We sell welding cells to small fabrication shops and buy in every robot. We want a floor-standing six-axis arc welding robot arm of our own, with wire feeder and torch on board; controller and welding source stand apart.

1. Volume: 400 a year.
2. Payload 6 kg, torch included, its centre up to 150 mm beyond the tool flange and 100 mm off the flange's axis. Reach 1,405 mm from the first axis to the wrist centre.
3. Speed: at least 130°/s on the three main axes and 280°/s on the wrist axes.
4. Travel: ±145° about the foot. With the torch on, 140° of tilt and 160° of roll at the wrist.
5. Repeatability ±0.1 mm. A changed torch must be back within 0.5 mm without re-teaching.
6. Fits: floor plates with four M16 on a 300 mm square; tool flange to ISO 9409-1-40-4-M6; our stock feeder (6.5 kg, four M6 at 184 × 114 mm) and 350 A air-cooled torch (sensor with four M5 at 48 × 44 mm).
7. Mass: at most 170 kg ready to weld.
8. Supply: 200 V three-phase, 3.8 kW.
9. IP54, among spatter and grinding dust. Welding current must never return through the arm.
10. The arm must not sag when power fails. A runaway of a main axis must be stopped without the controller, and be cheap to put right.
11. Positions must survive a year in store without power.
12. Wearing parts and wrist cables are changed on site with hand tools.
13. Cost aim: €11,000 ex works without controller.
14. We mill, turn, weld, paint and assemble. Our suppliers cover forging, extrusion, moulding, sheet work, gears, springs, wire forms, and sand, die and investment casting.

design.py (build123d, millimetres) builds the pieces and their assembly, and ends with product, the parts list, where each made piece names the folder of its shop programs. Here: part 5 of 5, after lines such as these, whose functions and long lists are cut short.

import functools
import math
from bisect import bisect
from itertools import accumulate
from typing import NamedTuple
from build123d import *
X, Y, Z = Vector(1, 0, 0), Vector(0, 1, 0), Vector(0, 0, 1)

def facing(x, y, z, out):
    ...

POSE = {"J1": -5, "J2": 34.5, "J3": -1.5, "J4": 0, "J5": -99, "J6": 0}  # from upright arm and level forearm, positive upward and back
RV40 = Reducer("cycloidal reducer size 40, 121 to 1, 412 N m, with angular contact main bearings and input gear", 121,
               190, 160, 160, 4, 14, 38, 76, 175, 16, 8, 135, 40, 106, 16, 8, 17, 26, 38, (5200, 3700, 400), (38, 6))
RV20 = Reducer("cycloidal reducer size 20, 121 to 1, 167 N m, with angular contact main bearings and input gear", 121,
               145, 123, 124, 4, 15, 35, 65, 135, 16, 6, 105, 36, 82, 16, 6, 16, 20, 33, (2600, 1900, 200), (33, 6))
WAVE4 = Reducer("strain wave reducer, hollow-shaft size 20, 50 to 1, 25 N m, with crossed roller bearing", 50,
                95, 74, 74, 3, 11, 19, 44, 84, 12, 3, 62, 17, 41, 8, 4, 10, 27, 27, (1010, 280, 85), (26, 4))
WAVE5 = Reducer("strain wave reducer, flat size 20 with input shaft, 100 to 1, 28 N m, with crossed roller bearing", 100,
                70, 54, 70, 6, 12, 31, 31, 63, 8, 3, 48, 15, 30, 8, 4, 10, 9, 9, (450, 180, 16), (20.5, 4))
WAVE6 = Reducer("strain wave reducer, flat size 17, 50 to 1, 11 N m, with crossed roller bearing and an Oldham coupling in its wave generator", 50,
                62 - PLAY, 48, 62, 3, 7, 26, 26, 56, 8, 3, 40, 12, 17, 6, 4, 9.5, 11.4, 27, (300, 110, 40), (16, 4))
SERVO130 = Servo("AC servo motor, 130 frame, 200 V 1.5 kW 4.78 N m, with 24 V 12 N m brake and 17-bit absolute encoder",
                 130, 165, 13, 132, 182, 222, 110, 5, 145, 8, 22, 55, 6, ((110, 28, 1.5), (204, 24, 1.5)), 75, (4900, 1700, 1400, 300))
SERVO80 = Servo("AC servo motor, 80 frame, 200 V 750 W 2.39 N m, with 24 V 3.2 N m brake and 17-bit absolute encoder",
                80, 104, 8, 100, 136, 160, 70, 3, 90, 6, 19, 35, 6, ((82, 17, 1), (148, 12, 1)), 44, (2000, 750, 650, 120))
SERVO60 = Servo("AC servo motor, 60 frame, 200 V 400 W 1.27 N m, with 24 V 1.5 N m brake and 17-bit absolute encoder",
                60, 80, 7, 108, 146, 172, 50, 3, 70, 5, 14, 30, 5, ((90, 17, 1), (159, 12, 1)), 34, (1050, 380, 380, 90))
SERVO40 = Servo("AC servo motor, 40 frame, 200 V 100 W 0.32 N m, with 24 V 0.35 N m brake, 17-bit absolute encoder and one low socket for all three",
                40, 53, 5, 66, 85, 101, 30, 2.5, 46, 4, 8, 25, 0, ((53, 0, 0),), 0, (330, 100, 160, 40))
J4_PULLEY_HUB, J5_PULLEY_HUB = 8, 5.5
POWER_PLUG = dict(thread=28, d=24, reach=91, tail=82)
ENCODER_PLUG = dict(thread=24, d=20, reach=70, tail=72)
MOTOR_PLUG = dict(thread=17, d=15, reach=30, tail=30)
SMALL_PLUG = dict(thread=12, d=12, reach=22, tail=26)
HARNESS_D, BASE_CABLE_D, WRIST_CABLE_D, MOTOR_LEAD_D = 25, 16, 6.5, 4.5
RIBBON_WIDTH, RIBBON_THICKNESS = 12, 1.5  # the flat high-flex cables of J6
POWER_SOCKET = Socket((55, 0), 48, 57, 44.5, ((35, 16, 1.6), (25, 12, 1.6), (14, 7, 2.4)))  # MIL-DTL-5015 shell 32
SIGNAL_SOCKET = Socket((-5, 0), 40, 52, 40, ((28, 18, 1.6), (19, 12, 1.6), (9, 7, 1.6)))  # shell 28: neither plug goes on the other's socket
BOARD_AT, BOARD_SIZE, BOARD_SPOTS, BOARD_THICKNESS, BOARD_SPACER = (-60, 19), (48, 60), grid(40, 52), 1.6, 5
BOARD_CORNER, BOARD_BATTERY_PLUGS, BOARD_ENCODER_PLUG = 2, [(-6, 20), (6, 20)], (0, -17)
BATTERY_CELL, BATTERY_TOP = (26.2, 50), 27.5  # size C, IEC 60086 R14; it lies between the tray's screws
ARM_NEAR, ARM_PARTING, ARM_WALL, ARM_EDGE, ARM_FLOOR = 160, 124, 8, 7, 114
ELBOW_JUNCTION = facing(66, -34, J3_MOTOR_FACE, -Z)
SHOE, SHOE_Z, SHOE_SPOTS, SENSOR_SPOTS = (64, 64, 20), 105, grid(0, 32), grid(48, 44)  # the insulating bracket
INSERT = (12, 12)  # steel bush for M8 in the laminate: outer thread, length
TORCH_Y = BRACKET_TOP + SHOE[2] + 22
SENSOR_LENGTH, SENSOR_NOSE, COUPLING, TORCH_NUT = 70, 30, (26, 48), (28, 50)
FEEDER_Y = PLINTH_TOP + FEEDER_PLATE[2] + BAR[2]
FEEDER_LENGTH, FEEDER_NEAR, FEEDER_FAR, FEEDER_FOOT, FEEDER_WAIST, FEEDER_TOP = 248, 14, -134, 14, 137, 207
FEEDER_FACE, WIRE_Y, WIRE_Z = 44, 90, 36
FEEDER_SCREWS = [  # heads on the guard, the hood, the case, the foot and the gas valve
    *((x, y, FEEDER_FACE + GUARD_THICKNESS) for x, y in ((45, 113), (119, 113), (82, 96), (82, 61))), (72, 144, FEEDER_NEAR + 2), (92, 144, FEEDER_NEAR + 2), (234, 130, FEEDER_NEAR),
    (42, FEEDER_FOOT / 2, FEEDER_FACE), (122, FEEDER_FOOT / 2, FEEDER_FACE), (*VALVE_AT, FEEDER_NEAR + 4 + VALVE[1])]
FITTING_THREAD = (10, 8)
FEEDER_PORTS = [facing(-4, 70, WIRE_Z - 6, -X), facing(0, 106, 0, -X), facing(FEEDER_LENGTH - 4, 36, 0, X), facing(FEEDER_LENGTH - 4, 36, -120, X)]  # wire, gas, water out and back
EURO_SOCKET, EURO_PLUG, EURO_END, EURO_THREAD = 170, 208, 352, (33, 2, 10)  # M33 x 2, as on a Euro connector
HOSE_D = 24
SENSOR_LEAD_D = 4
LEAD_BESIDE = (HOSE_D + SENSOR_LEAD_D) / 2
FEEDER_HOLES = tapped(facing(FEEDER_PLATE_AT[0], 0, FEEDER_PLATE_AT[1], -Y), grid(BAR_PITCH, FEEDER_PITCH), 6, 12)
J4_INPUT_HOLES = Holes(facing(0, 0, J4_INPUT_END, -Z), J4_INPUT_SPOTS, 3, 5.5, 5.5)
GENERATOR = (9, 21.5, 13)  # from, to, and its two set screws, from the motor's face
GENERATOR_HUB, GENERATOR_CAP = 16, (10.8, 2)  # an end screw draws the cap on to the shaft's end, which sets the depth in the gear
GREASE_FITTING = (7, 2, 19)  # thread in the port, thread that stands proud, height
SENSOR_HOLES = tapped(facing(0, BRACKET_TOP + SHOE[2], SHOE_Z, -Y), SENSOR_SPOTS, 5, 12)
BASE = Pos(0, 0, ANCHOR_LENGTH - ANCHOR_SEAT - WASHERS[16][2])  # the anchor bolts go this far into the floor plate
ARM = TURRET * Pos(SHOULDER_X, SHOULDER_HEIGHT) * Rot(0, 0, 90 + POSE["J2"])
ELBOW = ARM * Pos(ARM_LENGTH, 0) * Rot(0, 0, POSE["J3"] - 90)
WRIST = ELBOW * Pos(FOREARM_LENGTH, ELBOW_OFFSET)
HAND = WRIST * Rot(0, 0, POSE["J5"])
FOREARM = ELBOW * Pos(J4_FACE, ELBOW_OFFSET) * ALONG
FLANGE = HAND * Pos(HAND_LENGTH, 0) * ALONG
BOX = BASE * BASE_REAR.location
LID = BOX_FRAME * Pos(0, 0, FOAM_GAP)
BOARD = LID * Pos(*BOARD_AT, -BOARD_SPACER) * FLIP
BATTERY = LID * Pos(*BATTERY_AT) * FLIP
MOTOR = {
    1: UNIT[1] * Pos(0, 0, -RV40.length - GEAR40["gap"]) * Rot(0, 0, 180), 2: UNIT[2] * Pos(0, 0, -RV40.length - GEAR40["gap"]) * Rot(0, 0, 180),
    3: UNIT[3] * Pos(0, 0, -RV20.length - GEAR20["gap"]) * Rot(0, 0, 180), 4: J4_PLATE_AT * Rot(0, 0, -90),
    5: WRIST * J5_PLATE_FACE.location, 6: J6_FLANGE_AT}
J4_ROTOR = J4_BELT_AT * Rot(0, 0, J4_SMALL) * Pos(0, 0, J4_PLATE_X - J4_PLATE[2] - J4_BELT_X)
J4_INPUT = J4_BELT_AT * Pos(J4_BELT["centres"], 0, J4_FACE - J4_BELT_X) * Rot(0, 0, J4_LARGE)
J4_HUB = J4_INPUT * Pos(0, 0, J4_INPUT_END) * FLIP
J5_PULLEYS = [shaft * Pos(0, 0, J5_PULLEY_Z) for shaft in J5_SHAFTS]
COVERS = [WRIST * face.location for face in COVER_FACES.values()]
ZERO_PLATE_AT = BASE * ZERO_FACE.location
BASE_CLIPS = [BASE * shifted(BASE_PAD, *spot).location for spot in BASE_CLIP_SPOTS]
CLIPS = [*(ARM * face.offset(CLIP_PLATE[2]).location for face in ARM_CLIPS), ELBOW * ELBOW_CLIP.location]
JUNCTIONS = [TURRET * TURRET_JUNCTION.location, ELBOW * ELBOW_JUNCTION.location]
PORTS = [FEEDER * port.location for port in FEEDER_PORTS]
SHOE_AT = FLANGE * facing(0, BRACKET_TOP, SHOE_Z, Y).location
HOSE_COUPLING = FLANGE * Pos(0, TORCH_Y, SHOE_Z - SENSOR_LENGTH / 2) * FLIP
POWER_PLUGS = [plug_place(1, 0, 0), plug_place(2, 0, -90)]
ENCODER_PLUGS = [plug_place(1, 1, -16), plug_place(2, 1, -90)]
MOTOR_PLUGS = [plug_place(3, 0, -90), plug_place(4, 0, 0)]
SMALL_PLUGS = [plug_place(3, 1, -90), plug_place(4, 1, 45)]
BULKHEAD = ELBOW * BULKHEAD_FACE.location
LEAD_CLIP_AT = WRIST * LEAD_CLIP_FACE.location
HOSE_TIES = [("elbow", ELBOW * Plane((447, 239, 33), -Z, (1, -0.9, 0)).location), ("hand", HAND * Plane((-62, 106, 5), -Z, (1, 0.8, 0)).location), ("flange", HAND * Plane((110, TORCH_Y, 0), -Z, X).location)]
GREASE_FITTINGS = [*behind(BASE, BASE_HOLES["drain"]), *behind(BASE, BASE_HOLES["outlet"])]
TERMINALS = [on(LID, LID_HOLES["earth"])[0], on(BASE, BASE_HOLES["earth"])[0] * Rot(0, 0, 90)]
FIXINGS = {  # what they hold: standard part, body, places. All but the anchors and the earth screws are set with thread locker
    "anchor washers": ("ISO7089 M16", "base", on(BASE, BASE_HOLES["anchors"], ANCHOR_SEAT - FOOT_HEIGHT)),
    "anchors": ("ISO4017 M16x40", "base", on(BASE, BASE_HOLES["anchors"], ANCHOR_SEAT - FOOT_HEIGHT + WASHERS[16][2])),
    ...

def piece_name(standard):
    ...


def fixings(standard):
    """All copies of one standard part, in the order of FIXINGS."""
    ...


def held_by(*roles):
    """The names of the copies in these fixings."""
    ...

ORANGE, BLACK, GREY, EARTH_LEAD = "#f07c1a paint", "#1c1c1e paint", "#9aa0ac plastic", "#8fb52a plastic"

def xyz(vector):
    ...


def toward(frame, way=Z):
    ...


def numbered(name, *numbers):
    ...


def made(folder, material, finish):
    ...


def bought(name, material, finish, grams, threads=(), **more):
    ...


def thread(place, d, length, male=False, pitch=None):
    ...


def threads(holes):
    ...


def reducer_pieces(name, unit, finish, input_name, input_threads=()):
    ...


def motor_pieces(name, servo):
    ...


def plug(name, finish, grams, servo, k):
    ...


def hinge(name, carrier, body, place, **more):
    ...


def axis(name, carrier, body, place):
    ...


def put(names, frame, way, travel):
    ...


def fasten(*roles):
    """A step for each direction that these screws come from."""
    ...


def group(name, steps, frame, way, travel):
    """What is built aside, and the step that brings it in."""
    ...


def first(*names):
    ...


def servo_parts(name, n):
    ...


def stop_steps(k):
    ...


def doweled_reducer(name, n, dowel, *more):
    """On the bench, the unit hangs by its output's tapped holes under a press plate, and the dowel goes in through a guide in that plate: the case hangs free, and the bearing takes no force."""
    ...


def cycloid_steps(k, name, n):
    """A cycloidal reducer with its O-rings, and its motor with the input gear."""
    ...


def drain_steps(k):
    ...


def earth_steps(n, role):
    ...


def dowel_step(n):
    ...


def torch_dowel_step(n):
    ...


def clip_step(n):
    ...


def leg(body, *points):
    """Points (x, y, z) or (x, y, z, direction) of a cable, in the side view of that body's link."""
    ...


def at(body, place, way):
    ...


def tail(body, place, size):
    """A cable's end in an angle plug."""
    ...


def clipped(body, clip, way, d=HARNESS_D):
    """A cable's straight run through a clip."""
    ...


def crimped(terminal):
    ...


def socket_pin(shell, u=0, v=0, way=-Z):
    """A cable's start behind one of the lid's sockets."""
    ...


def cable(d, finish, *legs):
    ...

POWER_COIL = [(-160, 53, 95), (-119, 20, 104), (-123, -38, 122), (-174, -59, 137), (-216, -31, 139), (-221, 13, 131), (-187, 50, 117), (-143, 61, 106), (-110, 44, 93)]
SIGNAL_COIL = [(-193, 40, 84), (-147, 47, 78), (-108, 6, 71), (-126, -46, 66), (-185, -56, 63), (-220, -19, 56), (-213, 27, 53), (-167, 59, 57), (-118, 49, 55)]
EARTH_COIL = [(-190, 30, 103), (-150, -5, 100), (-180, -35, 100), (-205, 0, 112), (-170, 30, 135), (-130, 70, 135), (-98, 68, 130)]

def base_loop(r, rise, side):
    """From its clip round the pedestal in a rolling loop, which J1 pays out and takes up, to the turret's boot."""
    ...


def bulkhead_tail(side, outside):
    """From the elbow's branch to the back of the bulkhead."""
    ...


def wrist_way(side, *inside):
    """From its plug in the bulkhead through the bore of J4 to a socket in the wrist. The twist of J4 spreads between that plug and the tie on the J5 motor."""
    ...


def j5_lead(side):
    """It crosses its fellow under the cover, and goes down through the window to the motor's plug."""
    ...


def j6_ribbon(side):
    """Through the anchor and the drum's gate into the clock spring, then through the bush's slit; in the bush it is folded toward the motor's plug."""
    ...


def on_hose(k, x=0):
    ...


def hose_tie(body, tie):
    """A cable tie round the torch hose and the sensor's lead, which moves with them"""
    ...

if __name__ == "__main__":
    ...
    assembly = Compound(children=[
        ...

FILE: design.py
        *fixings("ISO4762 M4x8"),  # Cap screw M4x8
        *fixings("ISO4762 M4x10"),  # Cap screw M4x10
        *fixings("ISO4762 M4x12"),  # Cap screw M4x12
        *fixings("ISO4762 M4x14"),  # Cap screw M4x14
        *fixings("ISO4762 M4x16"),  # Cap screw M4x16
        *fixings("ISO4762 M4x35"),  # Cap screw M4x35
        *fixings("ISO4762 M5x12"),  # Cap screw M5x12
        *fixings("ISO4762 M5x16"),  # Cap screw M5x16
        *fixings("ISO4762 M5x20"),  # Cap screw M5x20
        *fixings("ISO4762 M5x50"),  # Cap screw M5x50
        *fixings("ISO4762 M6x12"),  # Cap screw M6x12
        *fixings("ISO4762 M6x16"),  # Cap screw M6x16
        *fixings("ISO4762 M6x20"),  # Cap screw M6x20
        *fixings("ISO4762 M6x30"),  # Cap screw M6x30
        *fixings("ISO4762 M6x40"),  # Cap screw M6x40
        *fixings("ISO4762 M6x50"),  # Cap screw M6x50
        *fixings("ISO4762 M8x20"),  # Cap screw M8x20
        *fixings("ISO4762 M8x25"),  # Cap screw M8x25
        *fixings("ISO4762 M8x30"),  # Cap screw M8x30
        *fixings("ISO4762 M8x35"),  # Cap screw M8x35
        *fixings("ISO4762 M8x40"),  # Cap screw M8x40
        *fixings("ISO7380 M3x6"),  # Button screw M3x6
        *fixings("ISO7380 M4x8"),  # Button screw M4x8
        *fixings("ISO7380 M4x10"),  # Button screw M4x10
        *fixings("ISO7380 M4x12"),  # Button screw M4x12
        *fixings("ISO7380 M6x12"),  # Button screw M6x12
        *fixings("ISO10642 M3x8"),  # Countersunk screw M3x8
        *fixings("ISO10642 M3x12"),  # Countersunk screw M3x12
        *fixings("ISO10642 M4x20"),  # Countersunk screw M4x20
        *fixings("ISO4026 M3x4"),  # Set screw M3x4
        *fixings("ISO4026 M3x5"),  # Set screw M3x5
        *fixings("ISO4026 M4x5"),  # Set screw M4x5
        *fixings("ISO4026 M8x8"),  # Set screw M8x8
        *fixings("ISO4017 M16x40"),  # Anchor bolt M16x40
        *fixings("ISO7089 M4"),  # Washer M4
        *fixings("ISO7089 M5"),  # Washer M5
        *fixings("ISO7089 M6"),  # Washer M6
        *fixings("ISO7089 M16"),  # Washer M16
    ])


    FEEDER_UNIT = "MIG feeder unit for robots, 24 V 80 W gear motor, with gas valve and Euro socket"
    TORCH_UNIT = "air-cooled robot MIG torch, 350 A, 35 degree neck, with collision sensor"
    CLIP_UNIT, BASE_CLIP_UNIT = (f"cushioned harness clip for {d} mm, M6" for d in (HARNESS_D, BASE_CABLE_D))
    BEARING_UNIT = "sealed thin section bearing 6806-2RS, 30 x 42 x 7, radial, 2.9 kN"
    BRANCH_UNIT = "potted branch of the cable harness, with screw ears, a boot and a tie finger"
    WRIST_POWER_UNIT = "keyed latching connector, socket and two plugs of 6 crimp contacts, 300 V 5 A, for motors and brakes"
    WRIST_SIGNAL_UNIT = "keyed latching connector, socket and two plugs of 7 crimp contacts, 50 V 2 A, for encoders"
    WRIST_CONNECTORS = [[f"{name} socket-1", *numbered(f"{name} plug", 1, 2)] for name in ("Wrist", "Wrist encoder")]
    BULKHEAD_UNIT = "potted bulkhead of the harness with two keyed latching sockets, and their slim overmoulded plugs: 12 contacts of 250 V 3 A, 14 of 50 V 1 A"
    BULKHEAD_PARTS = ["Elbow bulkhead-1", "Elbow plug-1", "Elbow encoder plug-1"]
    FEEDER_PARTS = [*(f"{name}-1" for name in ("Feeder base", "Feeder case", "Feeder hood", "Feeder drive plate", "Feeder guard", "Euro socket", "Welding current socket", "Rear tensioner", "Front tensioner")),
                    *numbered("Feeder screw", *range(1, len(FEEDER_SCREWS) + 1)), *numbered("Feeder stud", 1, 2)]
    FEEDER_FITTINGS = [f"{name}-1" for name in ("Wire inlet", "Gas inlet", "Water outlet", "Water return")]
    FITTING = [thread(Location(), *FITTING_THREAD, True)]
    PAINTED_OVER = [FIXINGS[role][0] for role in ("J2 output", "J3 output", "J3 case")]
    TORCH_PARTS = [f"{name}-1" for name in ("Collision sensor", "Hose coupling", "Torch nut", "Torch neck", "Neck insulator", "Gas diffuser", "Gas nozzle", "Contact tip")]
    MEMBERS = {
        "base": ["Base-1"],
        "turret": ["Turret-1", "J2 stop block-1", *numbered("J2 buffer", 1, 2), "Stop pin-1", "Turret junction-1", "Harness holder-1", "Grease nipple-1", "Angled grease nipple-1",
                   *(copy for name in ("Main reducer case", "Main motor stator", "Main motor brake", "Main motor encoder", "Power plug", "Encoder plug", "Main shaft seal", "Main spigot O-ring")
                     for copy in numbered(name, 1, 2))],
        "arm": ["Lower arm-1", "Main reducer output-2", "J3 reducer output-1", *(copy for name in ("Pad plate", "Clip plate", "Harness clip", "Clip liner") for copy in numbered(name, 1, 2)),
                *(copy for name in ("Output O-ring", "Large dowel", "Sealing ring", "Drain plug") for copy in numbered(name, 2, 3))],
        "elbow": [*(f"{name}-1" for name in ("Elbow housing", "J3 stop block", "Name plate", "Elbow cover", "Belt cover", "J4 motor plate", "Feeder plate", "J3 reducer case", "J4 reducer case", "J3 motor stator", "J3 motor brake",
                                             "J3 motor encoder", "J4 motor stator", "J4 motor brake", "J4 motor encoder", "J4 belt", "J3 shaft seal", "J3 spigot O-ring", "Hose plug")),
                  "Grease nipple-2", "Harness clip-3", "Clip liner-3", "Elbow junction-1", *numbered("J3 buffer", 1, 2), "J3 stop block-2", *numbered("Stop pin", 2, 3), *numbered("Feeder insulator", 1, 2), *numbered("Motor plug", 1, 2),
                  *numbered("Small encoder plug", 1, 2), *BULKHEAD_PARTS, *FEEDER_PARTS, *FEEDER_FITTINGS],
        "forearm": [*(f"{name}-1" for name in ("Forearm", "Wrist housing", "Cable tube", "J5 motor plate", "Stub axle", "Cable drum", "J4 reducer output", "J5 reducer case", "Wrist motor stator", "Wrist motor brake",
                                               "Wrist motor encoder", "Cable tie", "Lead clip", "J5 belt", "J5 bearing inner ring")), *numbered("Wrist gasket", 1, 2), *numbered("Wrist cover", 1, 2),
                    *numbered("Cover spacer", *range(1, 9)), *numbered("Small dowel", 1, 4), "Wrist motor plug-1", *WRIST_CONNECTORS[0], *WRIST_CONNECTORS[1]],
        "hand": [*(f"{name}-1" for name in ("Tilting body", "Axle bush", "J6 motor cap", "J6 motor flange", "J5 reducer output", "J6 reducer case", "J5 bearing outer ring", "J6 shaft seal", "J6 O-ring")),
                 *(f"{name}-2" for name in ("Wrist motor stator", "Wrist motor brake", "Wrist motor encoder", "Wrist motor plug", "Small dowel"))],
        "flange": [*(f"{name}-1" for name in ("Tool flange", "J6 reducer output", "Torch mount", "Torch bracket", "Torch insulator")), "Small dowel-3", *numbered("Large dowel", *range(4, 11)),
                   *numbered("Threaded insert", 1, 2), *TORCH_PARTS],
        "J1 rotor": ["Main motor rotor-1", "Main reducer input gear-1", "Main gear sealing ring-1"],
        "J2 rotor": ["Main motor rotor-2", "Main reducer input gear-2", "Main gear sealing ring-2"],
        "J3 rotor": ["J3 motor rotor-1", "J3 reducer input gear-1", "J3 gear sealing ring-1"],
        "J4 rotor": ["J4 motor rotor-1", "J4 motor pulley-1"],
        "J4 input": ["J4 reducer input-1", "J4 pulley hub-1", "J4 reducer pulley-1"],
        "J5 rotor": ["Wrist motor rotor-1", "J5 pulley-1"],
        "J5 input": ["J5 reducer input-1", "J5 reducer pulley-1"],
        "J6 rotor": ["Wrist motor rotor-2", "J6 wave generator-1"],
    }
    product = {
        "name": "Six-axis arc welding robot, 6 kg, 1405 mm",
        "yearly": 400,
        "pieces": {
            "Base": made("base", "cast iron", BLACK),
            "Turret": made("turret", "ductile iron", ORANGE),
            "Lower arm": made("lower_arm", "aluminium A356", ORANGE),
            "Elbow housing": made("elbow_housing", "aluminium A356", ORANGE),
            "Forearm": made("forearm", "aluminium A356", ORANGE),
            "Wrist housing": made("wrist_housing", "aluminium A356", ORANGE),
            "Tilting body": made("tilting_body", "aluminium A356", ORANGE),
            "Tool flange": made("tool_flange", "steel C45", "blackened steel"),
            "Connector box": made("connector_box", "steel DC01", BLACK),
            "Box lid": made("box_lid", "mild steel S235", BLACK),
            "Lid gasket": made("lid_gasket", "foam", "black rubber"),
            "Rating plate": made("rating_plate", "aluminium 5052-H32", "aluminium"),
            "Battery board": made("battery_board", "FR4", "green plastic"),
            "J1 stop block": made("j1_stop_block", "steel C45", "blackened steel"),
            "J2 stop block": made("j2_stop_block", "steel C45", ORANGE),
            "J3 stop block": made("j3_stop_block", "steel C45", ORANGE),
            "J1 buffer": made("j1_buffer", "aluminium 6063-T6", "aluminium"),
            "J2 buffer": made("j2_buffer", "aluminium 6063-T6", ORANGE),
            "J3 buffer": made("j3_buffer", "aluminium 6063-T6", ORANGE),
            "Pad plate": made("pad_plate", "aluminium 5052-H32", "aluminium"),
            "Zero plate": made("zero_plate", "steel DC01", "blackened steel"),
            "Clip plate": made("clip_plate", "aluminium 5052-H32", "aluminium"),
            "Name plate": made("name_plate", "aluminium 5052-H32", "aluminium"),
            "Elbow cover": made("elbow_cover", "aluminium 5052-H32", ORANGE),
            "Belt cover": made("belt_cover", "aluminium 5052-H32", ORANGE),
            "J4 motor plate": made("j4_motor_plate", "mild steel S235", "blackened steel"),
            "J4 pulley hub": made("j4_pulley_hub", "aluminium 6061-T6", "aluminium"),
            "Cable tube": made("cable_tube", "acetal (POM)", "white plastic"),
            "J5 motor plate": made("j5_motor_plate", "mild steel S235", "blackened steel"),
            "Stub axle": made("stub_axle", "steel C45", "blackened steel"),
            "Axle bush": made("axle_bush", "acetal (POM)", "white plastic"),
            "Cable drum": made("cable_drum", "aluminium 6061-T6", "aluminium"),
            "Wrist gasket": made("wrist_gasket", "foam", "black rubber"),
            "Wrist cover": made("wrist_cover", "aluminium 5052-H32", BLACK),
            "J6 motor cap": made("j6_motor_cap", "aluminium 5052-H32", ORANGE),
            "J6 motor flange": made("j6_motor_flange", "aluminium 6061-T6", "aluminium"),
            "Torch mount": made("torch_mount", "aluminium 6061-T6", "aluminium"),
            "Torch bracket": made("torch_bracket", "aluminium 6061-T6", "aluminium"),
            "Torch insulator": made("torch_insulator", "phenolic laminate", "black plastic"),
            "Feeder plate": made("feeder_plate", "mild steel S235", "#3a3835 paint"),
            "Feeder insulator": made("feeder_insulator", "phenolic laminate", "black plastic"),
            **reducer_pieces("Main reducer", RV40, ORANGE, "Main reducer input gear"),
            **reducer_pieces("J3 reducer", RV20, ORANGE, "J3 reducer input gear"),
            **reducer_pieces("J4 reducer", WAVE4, ORANGE, "J4 reducer input", threads(J4_INPUT_HOLES)),
            **reducer_pieces("J5 reducer", WAVE5, "grey steel", "J5 reducer input"),
            **reducer_pieces("J6 reducer", WAVE6, ORANGE, "J6 wave generator", [thread(facing(0, 0, GENERATOR[2], way).offset(GENERATOR_HUB / 2).location, 3, 4) for way in (X, Y)]),
            **motor_pieces("Main motor", SERVO130), **motor_pieces("J3 motor", SERVO80), **motor_pieces("J4 motor", SERVO60), **motor_pieces("Wrist motor", SERVO40),
            "Power plug": plug("keyed angle plug, shell 18, 6 poles, 500 V 23 A, for motor and brake", "#2c3322 paint", 120, SERVO130, 0),
            "Encoder plug": plug("keyed angle plug, shell 16, 10 poles, shielded", "#2c3322 paint", 90, SERVO130, 1),
            "Motor plug": plug("keyed angle plug M17, 7 poles, 630 V 16 A, for motor and brake", "black plastic", 45, SERVO80, 0),
            "Small encoder plug": plug("keyed angle plug M12, A-coded, 8 poles, shielded, for an encoder", "black plastic", 25, SERVO80, 1),
            "Wrist socket": bought(WRIST_POWER_UNIT, "PA6", "white plastic", 4),
            "Wrist plug": bought(WRIST_POWER_UNIT, "PA6", "white plastic", 2),
            "Wrist encoder socket": bought(WRIST_SIGNAL_UNIT, "PA6", "black plastic", 3),
            "Wrist encoder plug": bought(WRIST_SIGNAL_UNIT, "PA6", "black plastic", 1),
            "Wrist motor plug": bought("keyed latching plug of 13 crimp contacts, 250 V 3 A, for a servo's motor, brake and encoder", "PA6", "black plastic", 4),
            "Cable tie": bought("cable tie 4.8 x 200, nylon, 220 N", "PA6", "white plastic", 1.2, flexible=True),
            "Lead clip": bought("moulded anchor of the two flat cables, with a screw ear", "PA6", "black plastic", 3),
            "J4 belt": bought("timing belt round-tooth 3 mm, 9 wide, endless, 225 long, 75 teeth", "rubber", "black rubber", 4.4, flexible=True),
            "J5 belt": bought("timing belt round-tooth 3 mm, 6 wide, endless, 366 long, 122 teeth", "rubber", "black rubber", 4.8, flexible=True),
            "J4 motor pulley": bought("timing pulley HTD 3M, 30 teeth, 9 mm belt, one flange, bore 14, keyway", "aluminium", "aluminium", 22, [thread(facing(-SERVO60.shaft / 2 - 5, 0, J4_PULLEY_HUB / 2, -X).location, 4, 5)]),
            "J4 reducer pulley": bought("timing pulley HTD 3M, 48 teeth, 9 mm belt, one flange, bore 21, boss 34, six holes", "aluminium", "aluminium", 46),
            **{name: bought(f"timing pulley HTD 3M, 24 teeth, 6 mm belt, {rims}, bore 8", "aluminium", "aluminium", grams, [thread(facing(SERVO40.shaft / 2 + 5, 0, J5_PULLEY_HUB / 2, X).location, 3, 5)])
               for name, rims, grams in (("J5 pulley", "two flanges", 13), ("J5 reducer pulley", "no flange", 12))},
            "J5 bearing inner ring": bought(BEARING_UNIT, "bearing steel", "ground steel", 10),
            "J5 bearing outer ring": bought(BEARING_UNIT, "bearing steel", "ground steel", 15),
            "Main shaft seal": bought("rotary shaft seal 35 x 52 x 7, type A, nbr", "rubber", "black rubber", 18),
            "J3 shaft seal": bought("rotary shaft seal 30 x 47 x 7, type A, nbr", "rubber", "black rubber", 15),
            "J6 shaft seal": bought("narrow rotary shaft seal 8 x 15 x 3, nbr", "rubber", "black rubber", 0.7),
            "J6 O-ring": {"bought": "ORING 30x1.5"},
            "J1 V-ring": bought("V-ring face seal VL-250, nbr", "rubber", "black rubber", 36),
            "Main spigot O-ring": {"bought": "ORING 155x3"},
            "J3 spigot O-ring": {"bought": "ORING 119x3"},
            "Output O-ring": {"bought": "ORING 50x2"},

            "Grease nipple": bought("cone grease nipple M6", "zinc steel", "zinc steel", 3, [thread(Location(), 6, 5.5, True)]),
            "Angled grease nipple": bought("grease nipple M6, DIN 71412 B, 45 degrees", "zinc steel", "zinc steel", 6.1, [thread(Location(), 6, 5.5, True)]),
            "Sealing ring": bought("flat sealing ring DIN 7603 10 x 14 x 1, copper, for M10", "copper", "copper", 0.6),
            "Main gear sealing ring": bought("flat sealing ring DIN 7603 6 x 10 x 1, copper, for M6", "copper", "copper", 0.4),
            "J3 gear sealing ring": bought("flat sealing ring DIN 7603 5 x 9 x 1, copper, for M5", "copper", "copper", 0.4),
            "Grease line fitting": bought("push-in lubrication fitting M10x1 taper, 6 mm tube, straight", "brass", "nickel", 14, [thread(Location(), 10, GREASE_FITTING[0], True)]),
            "Drain plug": bought("screw plug DIN908 M10x1, steel, hexagon socket 5", "mild steel S235", ORANGE, 7, [thread(Location(), 10, 8, True)]),
            "Thin nut M4": {"bought": "ISO4035 M4"},
            "Stop pin": bought("hardened dowel pin 10 m6 x 30, steel, ISO 8734", "hardened steel, 60 HRC", "ground steel", 18.5),
            "Threaded insert": bought("steel threaded bush M8, outside M12 x 1.5, 12 long", "zinc steel", "zinc steel", 5,
                                      [thread(Pos(0, 0, INSERT[1]), *INSERT, True), thread(Pos(0, 0, INSERT[1]), 8, INSERT[1])]),
            "Harness clip": bought(CLIP_UNIT, "zinc steel", "zinc steel", 16),
            "Clip liner": bought(CLIP_UNIT, "rubber", "black rubber", 4, flexible=True),
            "Base clip": bought(BASE_CLIP_UNIT, "zinc steel", "zinc steel", 12),
            "Base clip liner": bought(BASE_CLIP_UNIT, "rubber", "black rubber", 3, flexible=True),
            "Turret junction": bought(BRANCH_UNIT, "PA6", GREY, 100),
            "Harness holder": bought(BRANCH_UNIT, "PA6", "black plastic", 3),
            "Elbow junction": bought("potted branch of the cable harness, with screw ears", "PA6", GREY, 90),
            "Earth terminal": bought("bare ring terminal 2.5 mm2, M4", "copper, tinned", "tin", 1.2),
            "Spring washer": {"bought": "DIN137 M4"},
            "Elbow bulkhead": bought(BULKHEAD_UNIT, "PA6", GREY, 20),
            "Elbow plug": bought(BULKHEAD_UNIT, "PA6", "white plastic", 3),
            "Elbow encoder plug": bought(BULKHEAD_UNIT, "PA6", "black plastic", 3),
            "Clinch nut": {"bought": "CLINCH M4"},
            "Power socket": bought("keyed flange socket, shell 32, 35 poles, 500 V, 7 of 23 A and 28 of 13 A", "aluminium", "#2c3322 paint", 150),
            "Signal socket": bought("keyed flange socket, shell 28, 37 poles, shielded, for encoders", "aluminium", "#2c3322 paint", 100),
            "Encoder battery": bought("lithium thionyl chloride primary pack 3.6 V 8.5 Ah, size C, in its holder, with plug", "ABS", "black plastic", 65),
            "Board spacer": bought("aluminium round spacer M3 x 5, plain, outside 6", "aluminium", "aluminium", 0.3),
            "Cover spacer": bought("aluminium round spacer M3 x 2, plain, outside 6", "aluminium", "aluminium", 0.1),
            "Lid spacer": bought("aluminium round spacer M4 x 2, plain, outside 8", "aluminium", "aluminium", 0.2),
            "Large dowel": {"bought": "ISO2338 6x10"},
            "Small dowel": {"bought": "ISO2338 4x8"},
            "Feeder base": bought(FEEDER_UNIT, "steel", BLACK, 1900, threads(FEEDER_HOLES)),
            "Feeder case": bought(FEEDER_UNIT, "steel", "#dcc324 paint", 2900, [thread(port.location, FITTING_THREAD[0], FITTING_THREAD[1] + 1) for port in FEEDER_PORTS]),
            "Feeder hood": bought(FEEDER_UNIT, "steel", "#3b3c40 paint", 600),
            "Feeder drive plate": bought(FEEDER_UNIT, "aluminium", "aluminium", 700),
            "Feeder guard": bought(FEEDER_UNIT, "PC", "#c9ccd2 plastic", 60),
            "Feeder screw": bought(FEEDER_UNIT, "steel", "zinc steel", 1.2),
            "Feeder stud": bought(FEEDER_UNIT, "brass", "brass", 16),
            "Rear tensioner": bought(FEEDER_UNIT, "PA6", "black plastic", 20),
            "Front tensioner": bought(FEEDER_UNIT, "PA6", "black plastic", 20),
            "Wire inlet": bought("wire inlet guide M10x1", "PA6", "#5a6270 plastic", 20, FITTING),
            "Gas inlet": bought("gas hose union M10x1", "brass", "brass", 90, FITTING),
            "Euro socket": bought(FEEDER_UNIT, "brass", "brass", 180, [thread(Pos(0, 0, EURO_PLUG - EURO_SOCKET + EURO_THREAD[2]), EURO_THREAD[0], EURO_THREAD[2], True, EURO_THREAD[1])]),
            "Welding current socket": bought(FEEDER_UNIT, "brass", "brass", 60),
            "Water outlet": bought("quick coupling M10x1 for coolant, blue", "brass", "#1f3fa8 plastic", 25, FITTING),
            "Water return": bought("quick coupling M10x1 for coolant, red", "brass", "#d0281e plastic", 25, FITTING),
            "Hose plug": bought("Euro plug of the torch hose, with kink guard", "PA6", "black plastic", 320, [thread(Pos(0, 0, EURO_THREAD[2]), EURO_THREAD[0], EURO_THREAD[2], False, EURO_THREAD[1])]),
            "Collision sensor": bought(TORCH_UNIT, "aluminium", BLACK, 620, threads(SENSOR_HOLES)),
            "Hose coupling": bought(TORCH_UNIT, "brass", "brass", 130),
            "Torch nut": bought(TORCH_UNIT, "brass", "brass", 150),
            "Torch neck": bought(TORCH_UNIT, "copper", "nickel", 190),
            "Neck insulator": bought(TORCH_UNIT, "PTFE", "white plastic", 4),
            "Gas diffuser": bought(TORCH_UNIT, "brass", "brass", 35),
            "Gas nozzle": bought(TORCH_UNIT, "copper", "nickel", 55),
            "Contact tip": bought(TORCH_UNIT, "copper", "copper", 25),
            **{piece_name(standard): {"bought": standard, "material": "steel, class 12.9" if standard[:7] == "ISO4762" else "steel",
                                      "finish": ORANGE if standard in PAINTED_OVER else "zinc steel" if standard[:7] == "ISO7089" else "blackened steel"} for standard, _, _ in FIXINGS.values()},
        },
        "bodies": {body: names + held_by(*(role for role in FIXINGS if FIXINGS[role][1] == body)) for body, names in MEMBERS.items()},
        "joins": [
            ["Rating plate-1", "Connector box-1", "glue"], *([nut, "Connector box-1", "press"] for nut in numbered("Clinch nut", *range(1, 7))),
            *([seal, "Turret-1", "press"] for seal in numbered("Main shaft seal", 1, 2)), ["J3 shaft seal-1", "Elbow housing-1", "press"], ["J6 shaft seal-1", "J6 motor flange-1", "press"],
            ["J1 V-ring-1", "Base-1", "press"], ["Cable tie-1", "Wrist motor encoder-1", "tie"],
            ["J5 bearing inner ring-1", "Stub axle-1", "press"],
            *([f"Large dowel-{n + 1}", seat, "press"] for n, seat in enumerate(("Main reducer output-1", "Main reducer output-2", "J3 reducer output-1", "Tool flange-1"))),
            *([f"Large dowel-{n + k}", seat, "press"] for n, seat in ((5, "Torch bracket-1"), (7, "Torch bracket-1"), (9, "Collision sensor-1")) for k in (0, 1)),
            *([f"Small dowel-{n + 1}", seat, "press"] for n, seat in enumerate(("J4 reducer output-1", "J5 reducer output-1", "J6 reducer output-1", "Forearm-1"))),
        ],
        # The ranges are the bare arm's. The robot is delivered with the narrower ones of the wrist set in its controller, for the torch's hose.
        # The arm works behind a fence whose gate stops it: its joints and stops have no guards of their own.
        "joints": [
            axis("J1", "base", "turret", BASE), axis("J2", "turret", "arm", ARM), axis("J3", "arm", "elbow", ELBOW),
            axis("J4", "elbow", "forearm", FOREARM), axis("J5", "forearm", "hand", WRIST), axis("J6", "hand", "flange", FLANGE),
            hinge("J1 rotor", "turret", "J1 rotor", MOTOR[1]), hinge("J2 rotor", "turret", "J2 rotor", MOTOR[2]), hinge("J3 rotor", "elbow", "J3 rotor", MOTOR[3]),
            hinge("J4 input", "elbow", "J4 input", J4_INPUT), hinge("J4 rotor", "elbow", "J4 rotor", J4_ROTOR),
            hinge("J5 input", "forearm", "J5 input", J5_PULLEYS[1]), hinge("J5 rotor", "forearm", "J5 rotor", J5_PULLEYS[0]), hinge("J6 rotor", "hand", "J6 rotor", MOTOR[6]),
        ],
        "couples": [
            {"follows": "J1 rotor", "drive": "J1", "ratio": RV40.ratio, "between": ["Main reducer input gear-1", "Main reducer output-1"], "unit": True},
            {"follows": "J2 rotor", "drive": "J2", "ratio": RV40.ratio, "between": ["Main reducer input gear-2", "Main reducer output-2"], "unit": True},
            {"follows": "J3 rotor", "drive": "J3", "ratio": -RV20.ratio, "between": ["J3 reducer input gear-1", "J3 reducer output-1"], "unit": True},
            {"follows": "J4 input", "drive": "J4", "ratio": -WAVE4.ratio, "between": ["J4 reducer input-1", "J4 reducer output-1"], "unit": True},
            {"follows": "J4 rotor", "drive": "J4 input", "between": ["J4 motor pulley-1", "J4 reducer pulley-1"], "belt": "J4 belt-1"},
            {"follows": "J5 input", "drive": "J5", "ratio": -WAVE5.ratio, "between": ["J5 reducer input-1", "J5 reducer output-1"], "unit": True},
            {"follows": "J5 rotor", "drive": "J5 input", "between": ["J5 pulley-1", "J5 reducer pulley-1"], "belt": "J5 belt-1"},
            {"follows": "J6 rotor", "drive": "J6", "ratio": -WAVE6.ratio, "between": ["J6 wave generator-1", "J6 reducer output-1"], "unit": True},
        ],
        "drives": [
            {"joint": joint, "by": servo_parts(name, n)[:2], "rated": rated, "peak": peak, "speed": speed, "brake": True}
            for joint, name, n, rated, peak, speed in (("J1", "Main", 1, 412, 1029, 150), ("J2", "Main", 2, 412, 1029, 150), ("J3", "J3", 1, 167, 412, 160),
                                                       ("J4", "J4", 1, 25, 56, 360), ("J5", "Wrist", 1, 22, 54, 320), ("J6", "Wrist", 2, 11, 23, 360))],
        "tools": [{"on": "Tool flange-1", "at": xyz(FLANGE.position), "payload_kg": 6}],
        # The amplifiers, the stop circuit and the welder stand in cabinets of their own; all but the welding current comes in at the two sockets of the box.
        # Motor rail: 200 V three-phase, 3.8 kVA, through a 16 A breaker and two contactors that the emergency stop and the gate switch open; one amplifier an axis.
        #   J1, J2: 7.5 A, 22 A for seconds, 1.5 mm2; J3: 4.5 A, 13 A peak, 1 mm2; J4: 2.6 A, 7.8 A peak, 0.5 mm2; J5, J6: 1 A, 3 A peak, 0.25 mm2.
        #   Power socket: the phases of J1 and J2 and the earth on its seven 23 A contacts; 12 other phases, 12 brake wires and 4 for the feeder on those of 13 A.
        # Earth: from the power socket to a screw of its own on the lid and one on the base, and in each motor's cable to that motor's frame.
        # Brake rail: 24 V from the cabinet's supply, fused at 4 A, one relay output a brake; a stop lets all six fall in. Each pair lies in its motor's power cable.
        # Encoder rail: 5 V 1 A from the amplifiers, one serial input an encoder. With the cabinet off, the 3.6 V pack keeps the turn counts through the battery board and its fuse.
        #   The pack is changed with the cabinet off and the lid drawn out on its cables' coils: the new one is plugged into the board's free socket before the old one is pulled.
        # Feeder rail: 24 V from the welder, fused at 5 A, for the feed motor and the gas valve; the collision sensor's contact goes to a stop input. Both lie in the harness.
        # Power socket -> base power cable -> turret branch -> J1, J2 power leads, and the arm harness -> elbow branch -> J3, J4 power leads, bulkhead -> wrist power cable -> J5 lead, J6 flat cable.
        # Signal socket -> base signal cable -> turret branch -> J1, J2 encoder leads, and the arm harness -> elbow branch -> J3, J4 encoder leads, bulkhead -> wrist signal cable -> J5 lead, J6 flat cable;
        #   feeder lead -> sensor lead. The two wrist cables are torsion cables for 360 degrees a metre. The flat cables are 12 wide, with six and seven cores of 0.25 mm2.
        # The welder's current cable, the gas hose and the wire conduit plug into the feeder's rear; the torch hose takes all three on. The coolant couplings stay shut with this torch.
        "cables": [
            cable(BASE_CABLE_D, GREY, socket_pin(POWER_SOCKET), leg("base", *POWER_COIL), clipped("base", BASE_CLIPS[1], -1, BASE_CABLE_D), base_loop(109, (-104, -38, 151), -1)),
            cable(BASE_CABLE_D, GREY, socket_pin(SIGNAL_SOCKET, way=toward(LID.inverse() * BASE, Vector(2, 2, -1))), leg("base", *SIGNAL_COIL),
                  clipped("base", BASE_CLIPS[0], -1, BASE_CABLE_D), base_loop(90, (-85, -40, 161), 1)),
            cable(6, "white plastic", at("base", GREASE_FITTINGS[0] * Pos(0, 0, GREASE_FITTING[2]), Z), leg("base", (-34, 0, 118, -X), (-86, 0, 118, -X), (-112, 28, 118, Y)),
                  at("base", GREASE_FITTINGS[1] * Pos(0, 0, GREASE_FITTING[2]), -Z)),  # no cable, but the nylon tube for J1's old grease
            cable(2.5, "red plastic", at("base", BATTERY * Pos(-8, 0, BATTERY_TOP - 0.5), Z), leg("base", (-210, -66, 110)), at("base", BOARD * Pos(*BOARD_BATTERY_PLUGS[0], BOARD_THICKNESS), -Z)),
            cable(5, GREY, at("base", BOARD * Pos(*BOARD_ENCODER_PLUG, BOARD_THICKNESS), Z), leg("base", (-212, -42, 82)), socket_pin(SIGNAL_SOCKET, -13, 0, Z)),
            cable(3, EARTH_LEAD, socket_pin(POWER_SOCKET, 0, -14), leg("base", (-217, 69, 121), (-234, 75, 141)), crimped(TERMINALS[0])),
            cable(3, EARTH_LEAD, socket_pin(POWER_SOCKET, -10, -10), leg("base", *EARTH_COIL), crimped(TERMINALS[1])),
            cable(9, GREY, leg("turret", (-124, 277, 5, (-0.35, 1, 0)), (-149, 304, 3)), tail("turret", POWER_PLUGS[0], POWER_PLUG)),
            cable(7, GREY, leg("turret", (-114, 277, -6, Y), (-134, 335, -30), (-142, 395, -32)), tail("turret", ENCODER_PLUGS[0], ENCODER_PLUG)),
            cable(9, GREY, leg("turret", (-112, 256, -13.5, -Z), (-104, 256, -70), (-60, 260, -122), (-6, 286, -138)), tail("turret", POWER_PLUGS[1], POWER_PLUG)),
            cable(7, GREY, leg("turret", (-126, 256, -13.5, -Z), (-118, 256, -90), (-60, 262, -190), (14, 296, -230)), tail("turret", ENCODER_PLUGS[1], ENCODER_PLUG)),
            # The arm harness is a soft sleeve round loose cables of 6 to 9. Its loops beside the shoulder and the elbow are the slack for J2 and J3.
            # It leaves the turret's branch squarely, and its first loop stands well out from the arm
            cable(HARNESS_D, GREY, leg("turret", (-121, 260, 13.5, Z), (-122, 259, 92), (-78, 264, 158), (14, 284, 212)),
                  leg("arm", (6, 108, 304), (18, 60, 280), (27, 47, 168)), clipped("arm", CLIPS[0], 1), leg("arm", (160, 44, ARM_PARTING), (320, 50, ARM_PARTING), (465, 39, ARM_PARTING)), clipped("arm", CLIPS[1], 1),
                  leg("arm", (597, 37, 164), (613, 36, 172), (666, 20, 165)), leg("elbow", (-5, 93, 138), (38, 95, 80), (137, 59, 70)), clipped("elbow", CLIPS[2], -1),
                  leg("elbow", (210, -3, 56), (203, -35, 27), (167, -48, -12), (122, -40, -34), (82.5, -34, -37, -X))),
            cable(7, GREY, leg("elbow", (49.5, -42, -36, -X), (18, -58, -47), (-14, -68, -66), (-56, -66, -92)), tail("elbow", MOTOR_PLUGS[0], MOTOR_PLUG)),
            cable(6, GREY, leg("elbow", (56, -41, -56, -Z), (20, -66, -108), (-50, -64, -158)), tail("elbow", SMALL_PLUGS[0], SMALL_PLUG)),
            cable(7, GREY, leg("elbow", (76, -41, -56, -Z), (84, -12, -112), (104, 50, -122), (96, 96, -118)), tail("elbow", MOTOR_PLUGS[1], MOTOR_PLUG)),
            cable(6, GREY, leg("elbow", (66, -41, -56, -Z), (64, -10, -112), (48, 46, -116), (16, 60, -110)), tail("elbow", SMALL_PLUGS[1], SMALL_PLUG)),
            cable(WRIST_CABLE_D, GREY, bulkhead_tail(1, (91, 3, -80))),
            cable(WRIST_CABLE_D, GREY, bulkhead_tail(-1, (84, 0, -91))),
            cable(WRIST_CABLE_D, GREY, wrist_way(1, (97, 48, 25), (104, 83, 18))),
            cable(WRIST_CABLE_D, GREY, wrist_way(-1, (76, 55, 26), (81, 104, 11))),
            *(cable(MOTOR_LEAD_D, "black rubber", j5_lead(side)) for side in (1, -1)),
            *(cable(RIBBON_THICKNESS, "white plastic", j6_ribbon(side)) for side in (1, -1)),
            cable(6, "black rubber", leg("elbow", (ELBOW_JUNCTION.origin.X + 16.5, -34, -53, (1, 0, -0.3)), (126, -12, -92), (138, 70, -138), (130, 175, -174), (124, 226, -170), (120, FEEDER_Y + 50, FEEDER_FAR, Z))),
            cable(SENSOR_LEAD_D, "black rubber", leg("elbow", (FEEDER_LENGTH - 4, FEEDER_Y + WIRE_Y + 8, 4, X), (340, 296, 10), (404, 276, 20)), on_hose(0, LEAD_BESIDE),
                  leg("elbow", (494, 200, 15), (546, 180, 9), (610, 178, 4), (683, 181, -2)), on_hose(1, LEAD_BESIDE), leg("hand", (9, 131, -14.5)), on_hose(2, LEAD_BESIDE),
                  at("flange", FLANGE * Pos(19, TORCH_Y, SHOE_Z - SENSOR_LENGTH / 2), Z)),
            cable(HOSE_D, "black rubber", leg("elbow", (EURO_END, FEEDER_Y + WIRE_Y, WIRE_Z, X), (405, 271, 36)), on_hose(0), leg("elbow", (492, 197, 30), (545, 176, 24), (610, 174, 19), (681, 178, 13)),
                  on_hose(1), leg("hand", (9, 129, 0)), on_hose(2), at("flange", HOSE_COUPLING * Pos(0, 0, COUPLING[1]), -Z)),
            *(hose_tie(*tie) for tie in HOSE_TIES),
        ],
        # The harness goes in with the turret's branch, and its elbow branch is drawn through the arm once the elbow is on. Its base cables are threaded with bare crimp contacts,
        # which are then pushed into their sockets. The wrist is built aside. Its two cables come finished and tested: they are fed back through the forearm, plug first, and
        # meet the bulkhead outside its window. To change the J4 belt or reducer, the bulkhead is drawn out and they are unplugged.
        "order": [
            first("Base-1"), *stop_steps(1), {"put": ["J1 V-ring-1"], "in_place": "opened"}, put("Zero plate-1", ZERO_PLATE_AT, Z, 10), *fasten("zero plate"),
            *group("turret", [
                first("Turret-1"), *fasten("deck plugs"), *cycloid_steps(1, "Main", 1), *stop_steps(2), *cycloid_steps(2, "Main", 2),
                put(["Turret junction-1", "Harness holder-1"], JUNCTIONS[0], Z, 20), *fasten("turret junction"),
                *(put(f"{name}-{n + 1}", place, Z, 15) for name, spots in (("Power plug", POWER_PLUGS), ("Encoder plug", ENCODER_PLUGS)) for n, place in enumerate(spots)),
            ], BASE, Z, 60), *fasten("J1 output"), put("Grease line fitting-1", GREASE_FITTINGS[0], Z, 10),
            {"put": ["Grease line fitting-2"], "path": [xyz(-Y * 45), xyz(-X * 90)]}, *drain_steps(1), *fasten("anchor washers", "anchors"),
            *(put([f"Base clip-{n + 1}", f"Base clip liner-{n + 1}"], place, Z, 30) for n, place in enumerate(BASE_CLIPS)), *fasten("base clips"),
            *earth_steps(2, "base earth"),
            *group("box", [first("Connector box-1"), put(numbered("Clinch nut", *range(1, 7)), BOX, -Z, 5), put("Rating plate-1", BASE, Z, 5)], BOX, Z, 20), *fasten("box"),
            put("Lid gasket-1", BOX, Z, 10), put(numbered("Lid spacer", *range(1, 7)), BOX, Z, 10),
            *group("lid", [
                first("Box lid-1"), put(["Power socket-1", "Signal socket-1"], LID, Z, 30), *fasten("sockets"), put(numbered("Board spacer", 1, 2, 3, 4), LID, -Z, 10),
                put("Battery board-1", LID, -Z, 10), *fasten("board"), put("Encoder battery-1", LID, -Z, 10), *fasten("battery"), *earth_steps(1, "lid earth"),
            ], LID, Z, 40), *fasten("lid"),
            put("Lower arm-1", ARM, Z, 40), *fasten("J2 output"), *drain_steps(2),
            *group("elbow", [
                first("Elbow housing-1"), *stop_steps(3), *cycloid_steps(3, "J3", 1),
                {"put": ["J4 belt-1"], "in_place": "wound"},  # it is held in through its window, and both pulleys slide into it with their plain ends
                *group("J4 reducer", [*doweled_reducer("J4", 1, dowel_step(1), "J4 reducer input-1"), put("J4 pulley hub-1", J4_HUB, Z, 10), put("J4 reducer pulley-1", J4_HUB, Z, 10), *fasten("J4 pulley")],
                       ELBOW, X, 100), *fasten("J4 case"),
                *group("J4 motor", [first(*servo_parts("J4", 1)), put("J4 motor plate-1", ELBOW, X, 35), *fasten("J4 motor"), put("J4 motor pulley-1", ELBOW, X, 30), *fasten("J4 motor pulley")], ELBOW, -X, 40),
                *fasten("J4 plate washers", "J4 plate"), put("Belt cover-1", ELBOW, -Z, 10), *fasten("belt cover"), put("Cable tube-1", ELBOW, X, 100),
                put("Elbow cover-1", ELBOW, -X, 10), *fasten("elbow cover"), put("Name plate-1", ELBOW, Z, 10), *fasten("name plate"),
            ], ARM, -Z, 40), *fasten("J3 output"), *drain_steps(3),
            put("Elbow junction-1", JUNCTIONS[1], Z, 20), *fasten("elbow junction"), clip_step(3), *fasten("elbow clip"),
            *(put(f"{name}-{n + 1}", place, Z, 15) for name, spots in (("Motor plug", MOTOR_PLUGS), ("Small encoder plug", SMALL_PLUGS)) for n, place in enumerate(spots)),
            put(numbered("Clip plate", 1, 2), ARM, Z, 50), *fasten("clip plates"), clip_step(1), clip_step(2), *fasten("arm clips"), put(numbered("Pad plate", 1, 2), ARM, Z, 10), *fasten("pad plates"),
            *group("forearm", [first("Forearm-1"), dowel_step(4)], ELBOW, X, 20), *fasten("J4 output"),
            *group("wrist", [
                first("Wrist housing-1"), put("Tilting body-1", WRIST, X, 130),
                *group("J5 reducer", [*doweled_reducer("J5", 1, dowel_step(2), "J5 reducer input-1"), put("J5 reducer pulley-1", WRIST, Z, 20), *fasten("J5 pulley")], WRIST, Z, 60), *fasten("J5 case", "J5 output"),
                *group("J6 motor", [first(*servo_parts("Wrist", 2)), *group("J6 seal", [first("J6 motor flange-1"), put("J6 shaft seal-1", HAND, -X, 10)], HAND, X, 30), *fasten("J6 motor"),
                                    put("J6 wave generator-1", HAND, X, 20), *fasten("generator end", "generator")], HAND, X, 130),
                *group("J6 reducer", [*doweled_reducer("J6", 1, dowel_step(3)), put("J6 O-ring-1", HAND, -X, 5)], HAND, X, 30), *fasten("J6 case"),
                put("Wrist motor plug-2", HAND, -Z, 70), put("Axle bush-1", HAND, -Z, 70),
                *group("axle", [first("Stub axle-1"), put(["J5 bearing inner ring-1", "J5 bearing outer ring-1"], WRIST, Z, 10)], WRIST, -Z, 60), put("Cable drum-1", WRIST, -Z, 40), *fasten("axle"),
                put("J6 motor cap-1", HAND, -X, 10), *fasten("cap"),
                *group("J5 motor", [first(*servo_parts("Wrist", 1)), put("J5 motor plate-1", WRIST, Z, 30), *fasten("J5 motor"), put("J5 pulley-1", WRIST, Z, 20), *fasten("J5 motor pulley")], WRIST, Z, 130),
                {"put": ["Wrist motor plug-1"], "path": [xyz(toward(WRIST, X) * 9), xyz(toward(WRIST, -Z) * 90)]},
                {"put": ["J5 belt-1"], "in_place": "wound"},  # it is hooked round the motor's pulley and slides on to the plain one
                *fasten("J5 plate washers", "J5 plate"), put("Lead clip-1", LEAD_CLIP_AT, Z, 40), *fasten("lead clip washer", "lead clip"),
                *group("tool flange", [first("Tool flange-1"), put("Large dowel-4", FLANGE, Z, 10)], FLANGE, Z, 10), *fasten("J6 output"),
            ], ELBOW, X, 20), *fasten("wrist"), put(BULKHEAD_PARTS, BULKHEAD, Z, 25), *fasten("bulkhead"),
            {"put": ["Cable tie-1"], "in_place": "tied"}, *(put(names, WRIST, -Z, 30) for names in WRIST_CONNECTORS),
            *(put(names, cover, Z, 10) for n, cover in enumerate(COVERS) for names in (f"Wrist gasket-{n + 1}", numbered("Cover spacer", *range(4 * n + 1, 4 * n + 5)), f"Wrist cover-{n + 1}")), *fasten("covers"),
            put("Torch mount-1", FLANGE, Z, 15), *fasten("mount"), *group("bracket", [first("Torch bracket-1"), torch_dowel_step(5), torch_dowel_step(7)], FLANGE, Z, 10), *fasten("bracket"),
            *group("torch", [first(*TORCH_PARTS), torch_dowel_step(9), *group("insulator", [first("Torch insulator-1"), put(numbered("Threaded insert", 1, 2), SHOE_AT, -Z, 15)], SHOE_AT, -Z, 10),
                             *fasten("sensor washers", "sensor")], SHOE_AT, Z, 20), *fasten("shoe"),
            put("Feeder plate-1", ELBOW, Y, 10), *fasten("feeder plate"),
            *group("feeder", [first(*FEEDER_PARTS), put(numbered("Feeder insulator", 1, 2), ELBOW, -Y, 10), *fasten("feeder washers", "feeder")], ELBOW, Y, 20), *fasten("feeder bar washers", "feeder bars"),
            *(put(name, port, Z, 12) for name, port in zip(FEEDER_FITTINGS, PORTS)), put("Hose plug-1", ELBOW, X, 30),
        ],
        "show": [
            {"move": dict(zip(POSE, angles)), "seconds": seconds, "steady": welding} for *angles, seconds, welding in (
                (-20.4, -39.4, -1.8, -4.8, 39.5, 30, 1, False), (-20.8, -41.4, -15.1, -5, 55, 30, 0.5, False),
                (-11.2, -29.6, -28.6, 4.9, 61.2, 15, 0.6, True), (0.5, -23.7, -36, 15.4, 65.9, 0, 0.6, True), (13.4, -24.8, -37.5, 26.4, 71.1, -15, 0.6, True), (25.9, -32.6, -32.8, 37.8, 75.7, -30, 0.6, True),
                (22.8, -28.6, -21.6, 33.1, 59.5, -30, 0.4, False), (-30, -35, 15, 0, 125, 45, 1, False), (0, 0, 0, 0, 0, 0, 1, False))],
        "stands": False,
        "mounted": ["Base-1", *held_by("anchors")],  # on a steel floor plate
        "spec": {"grams": 153000, "volts": 200, "watts": 3800, "ip": 54},
    }
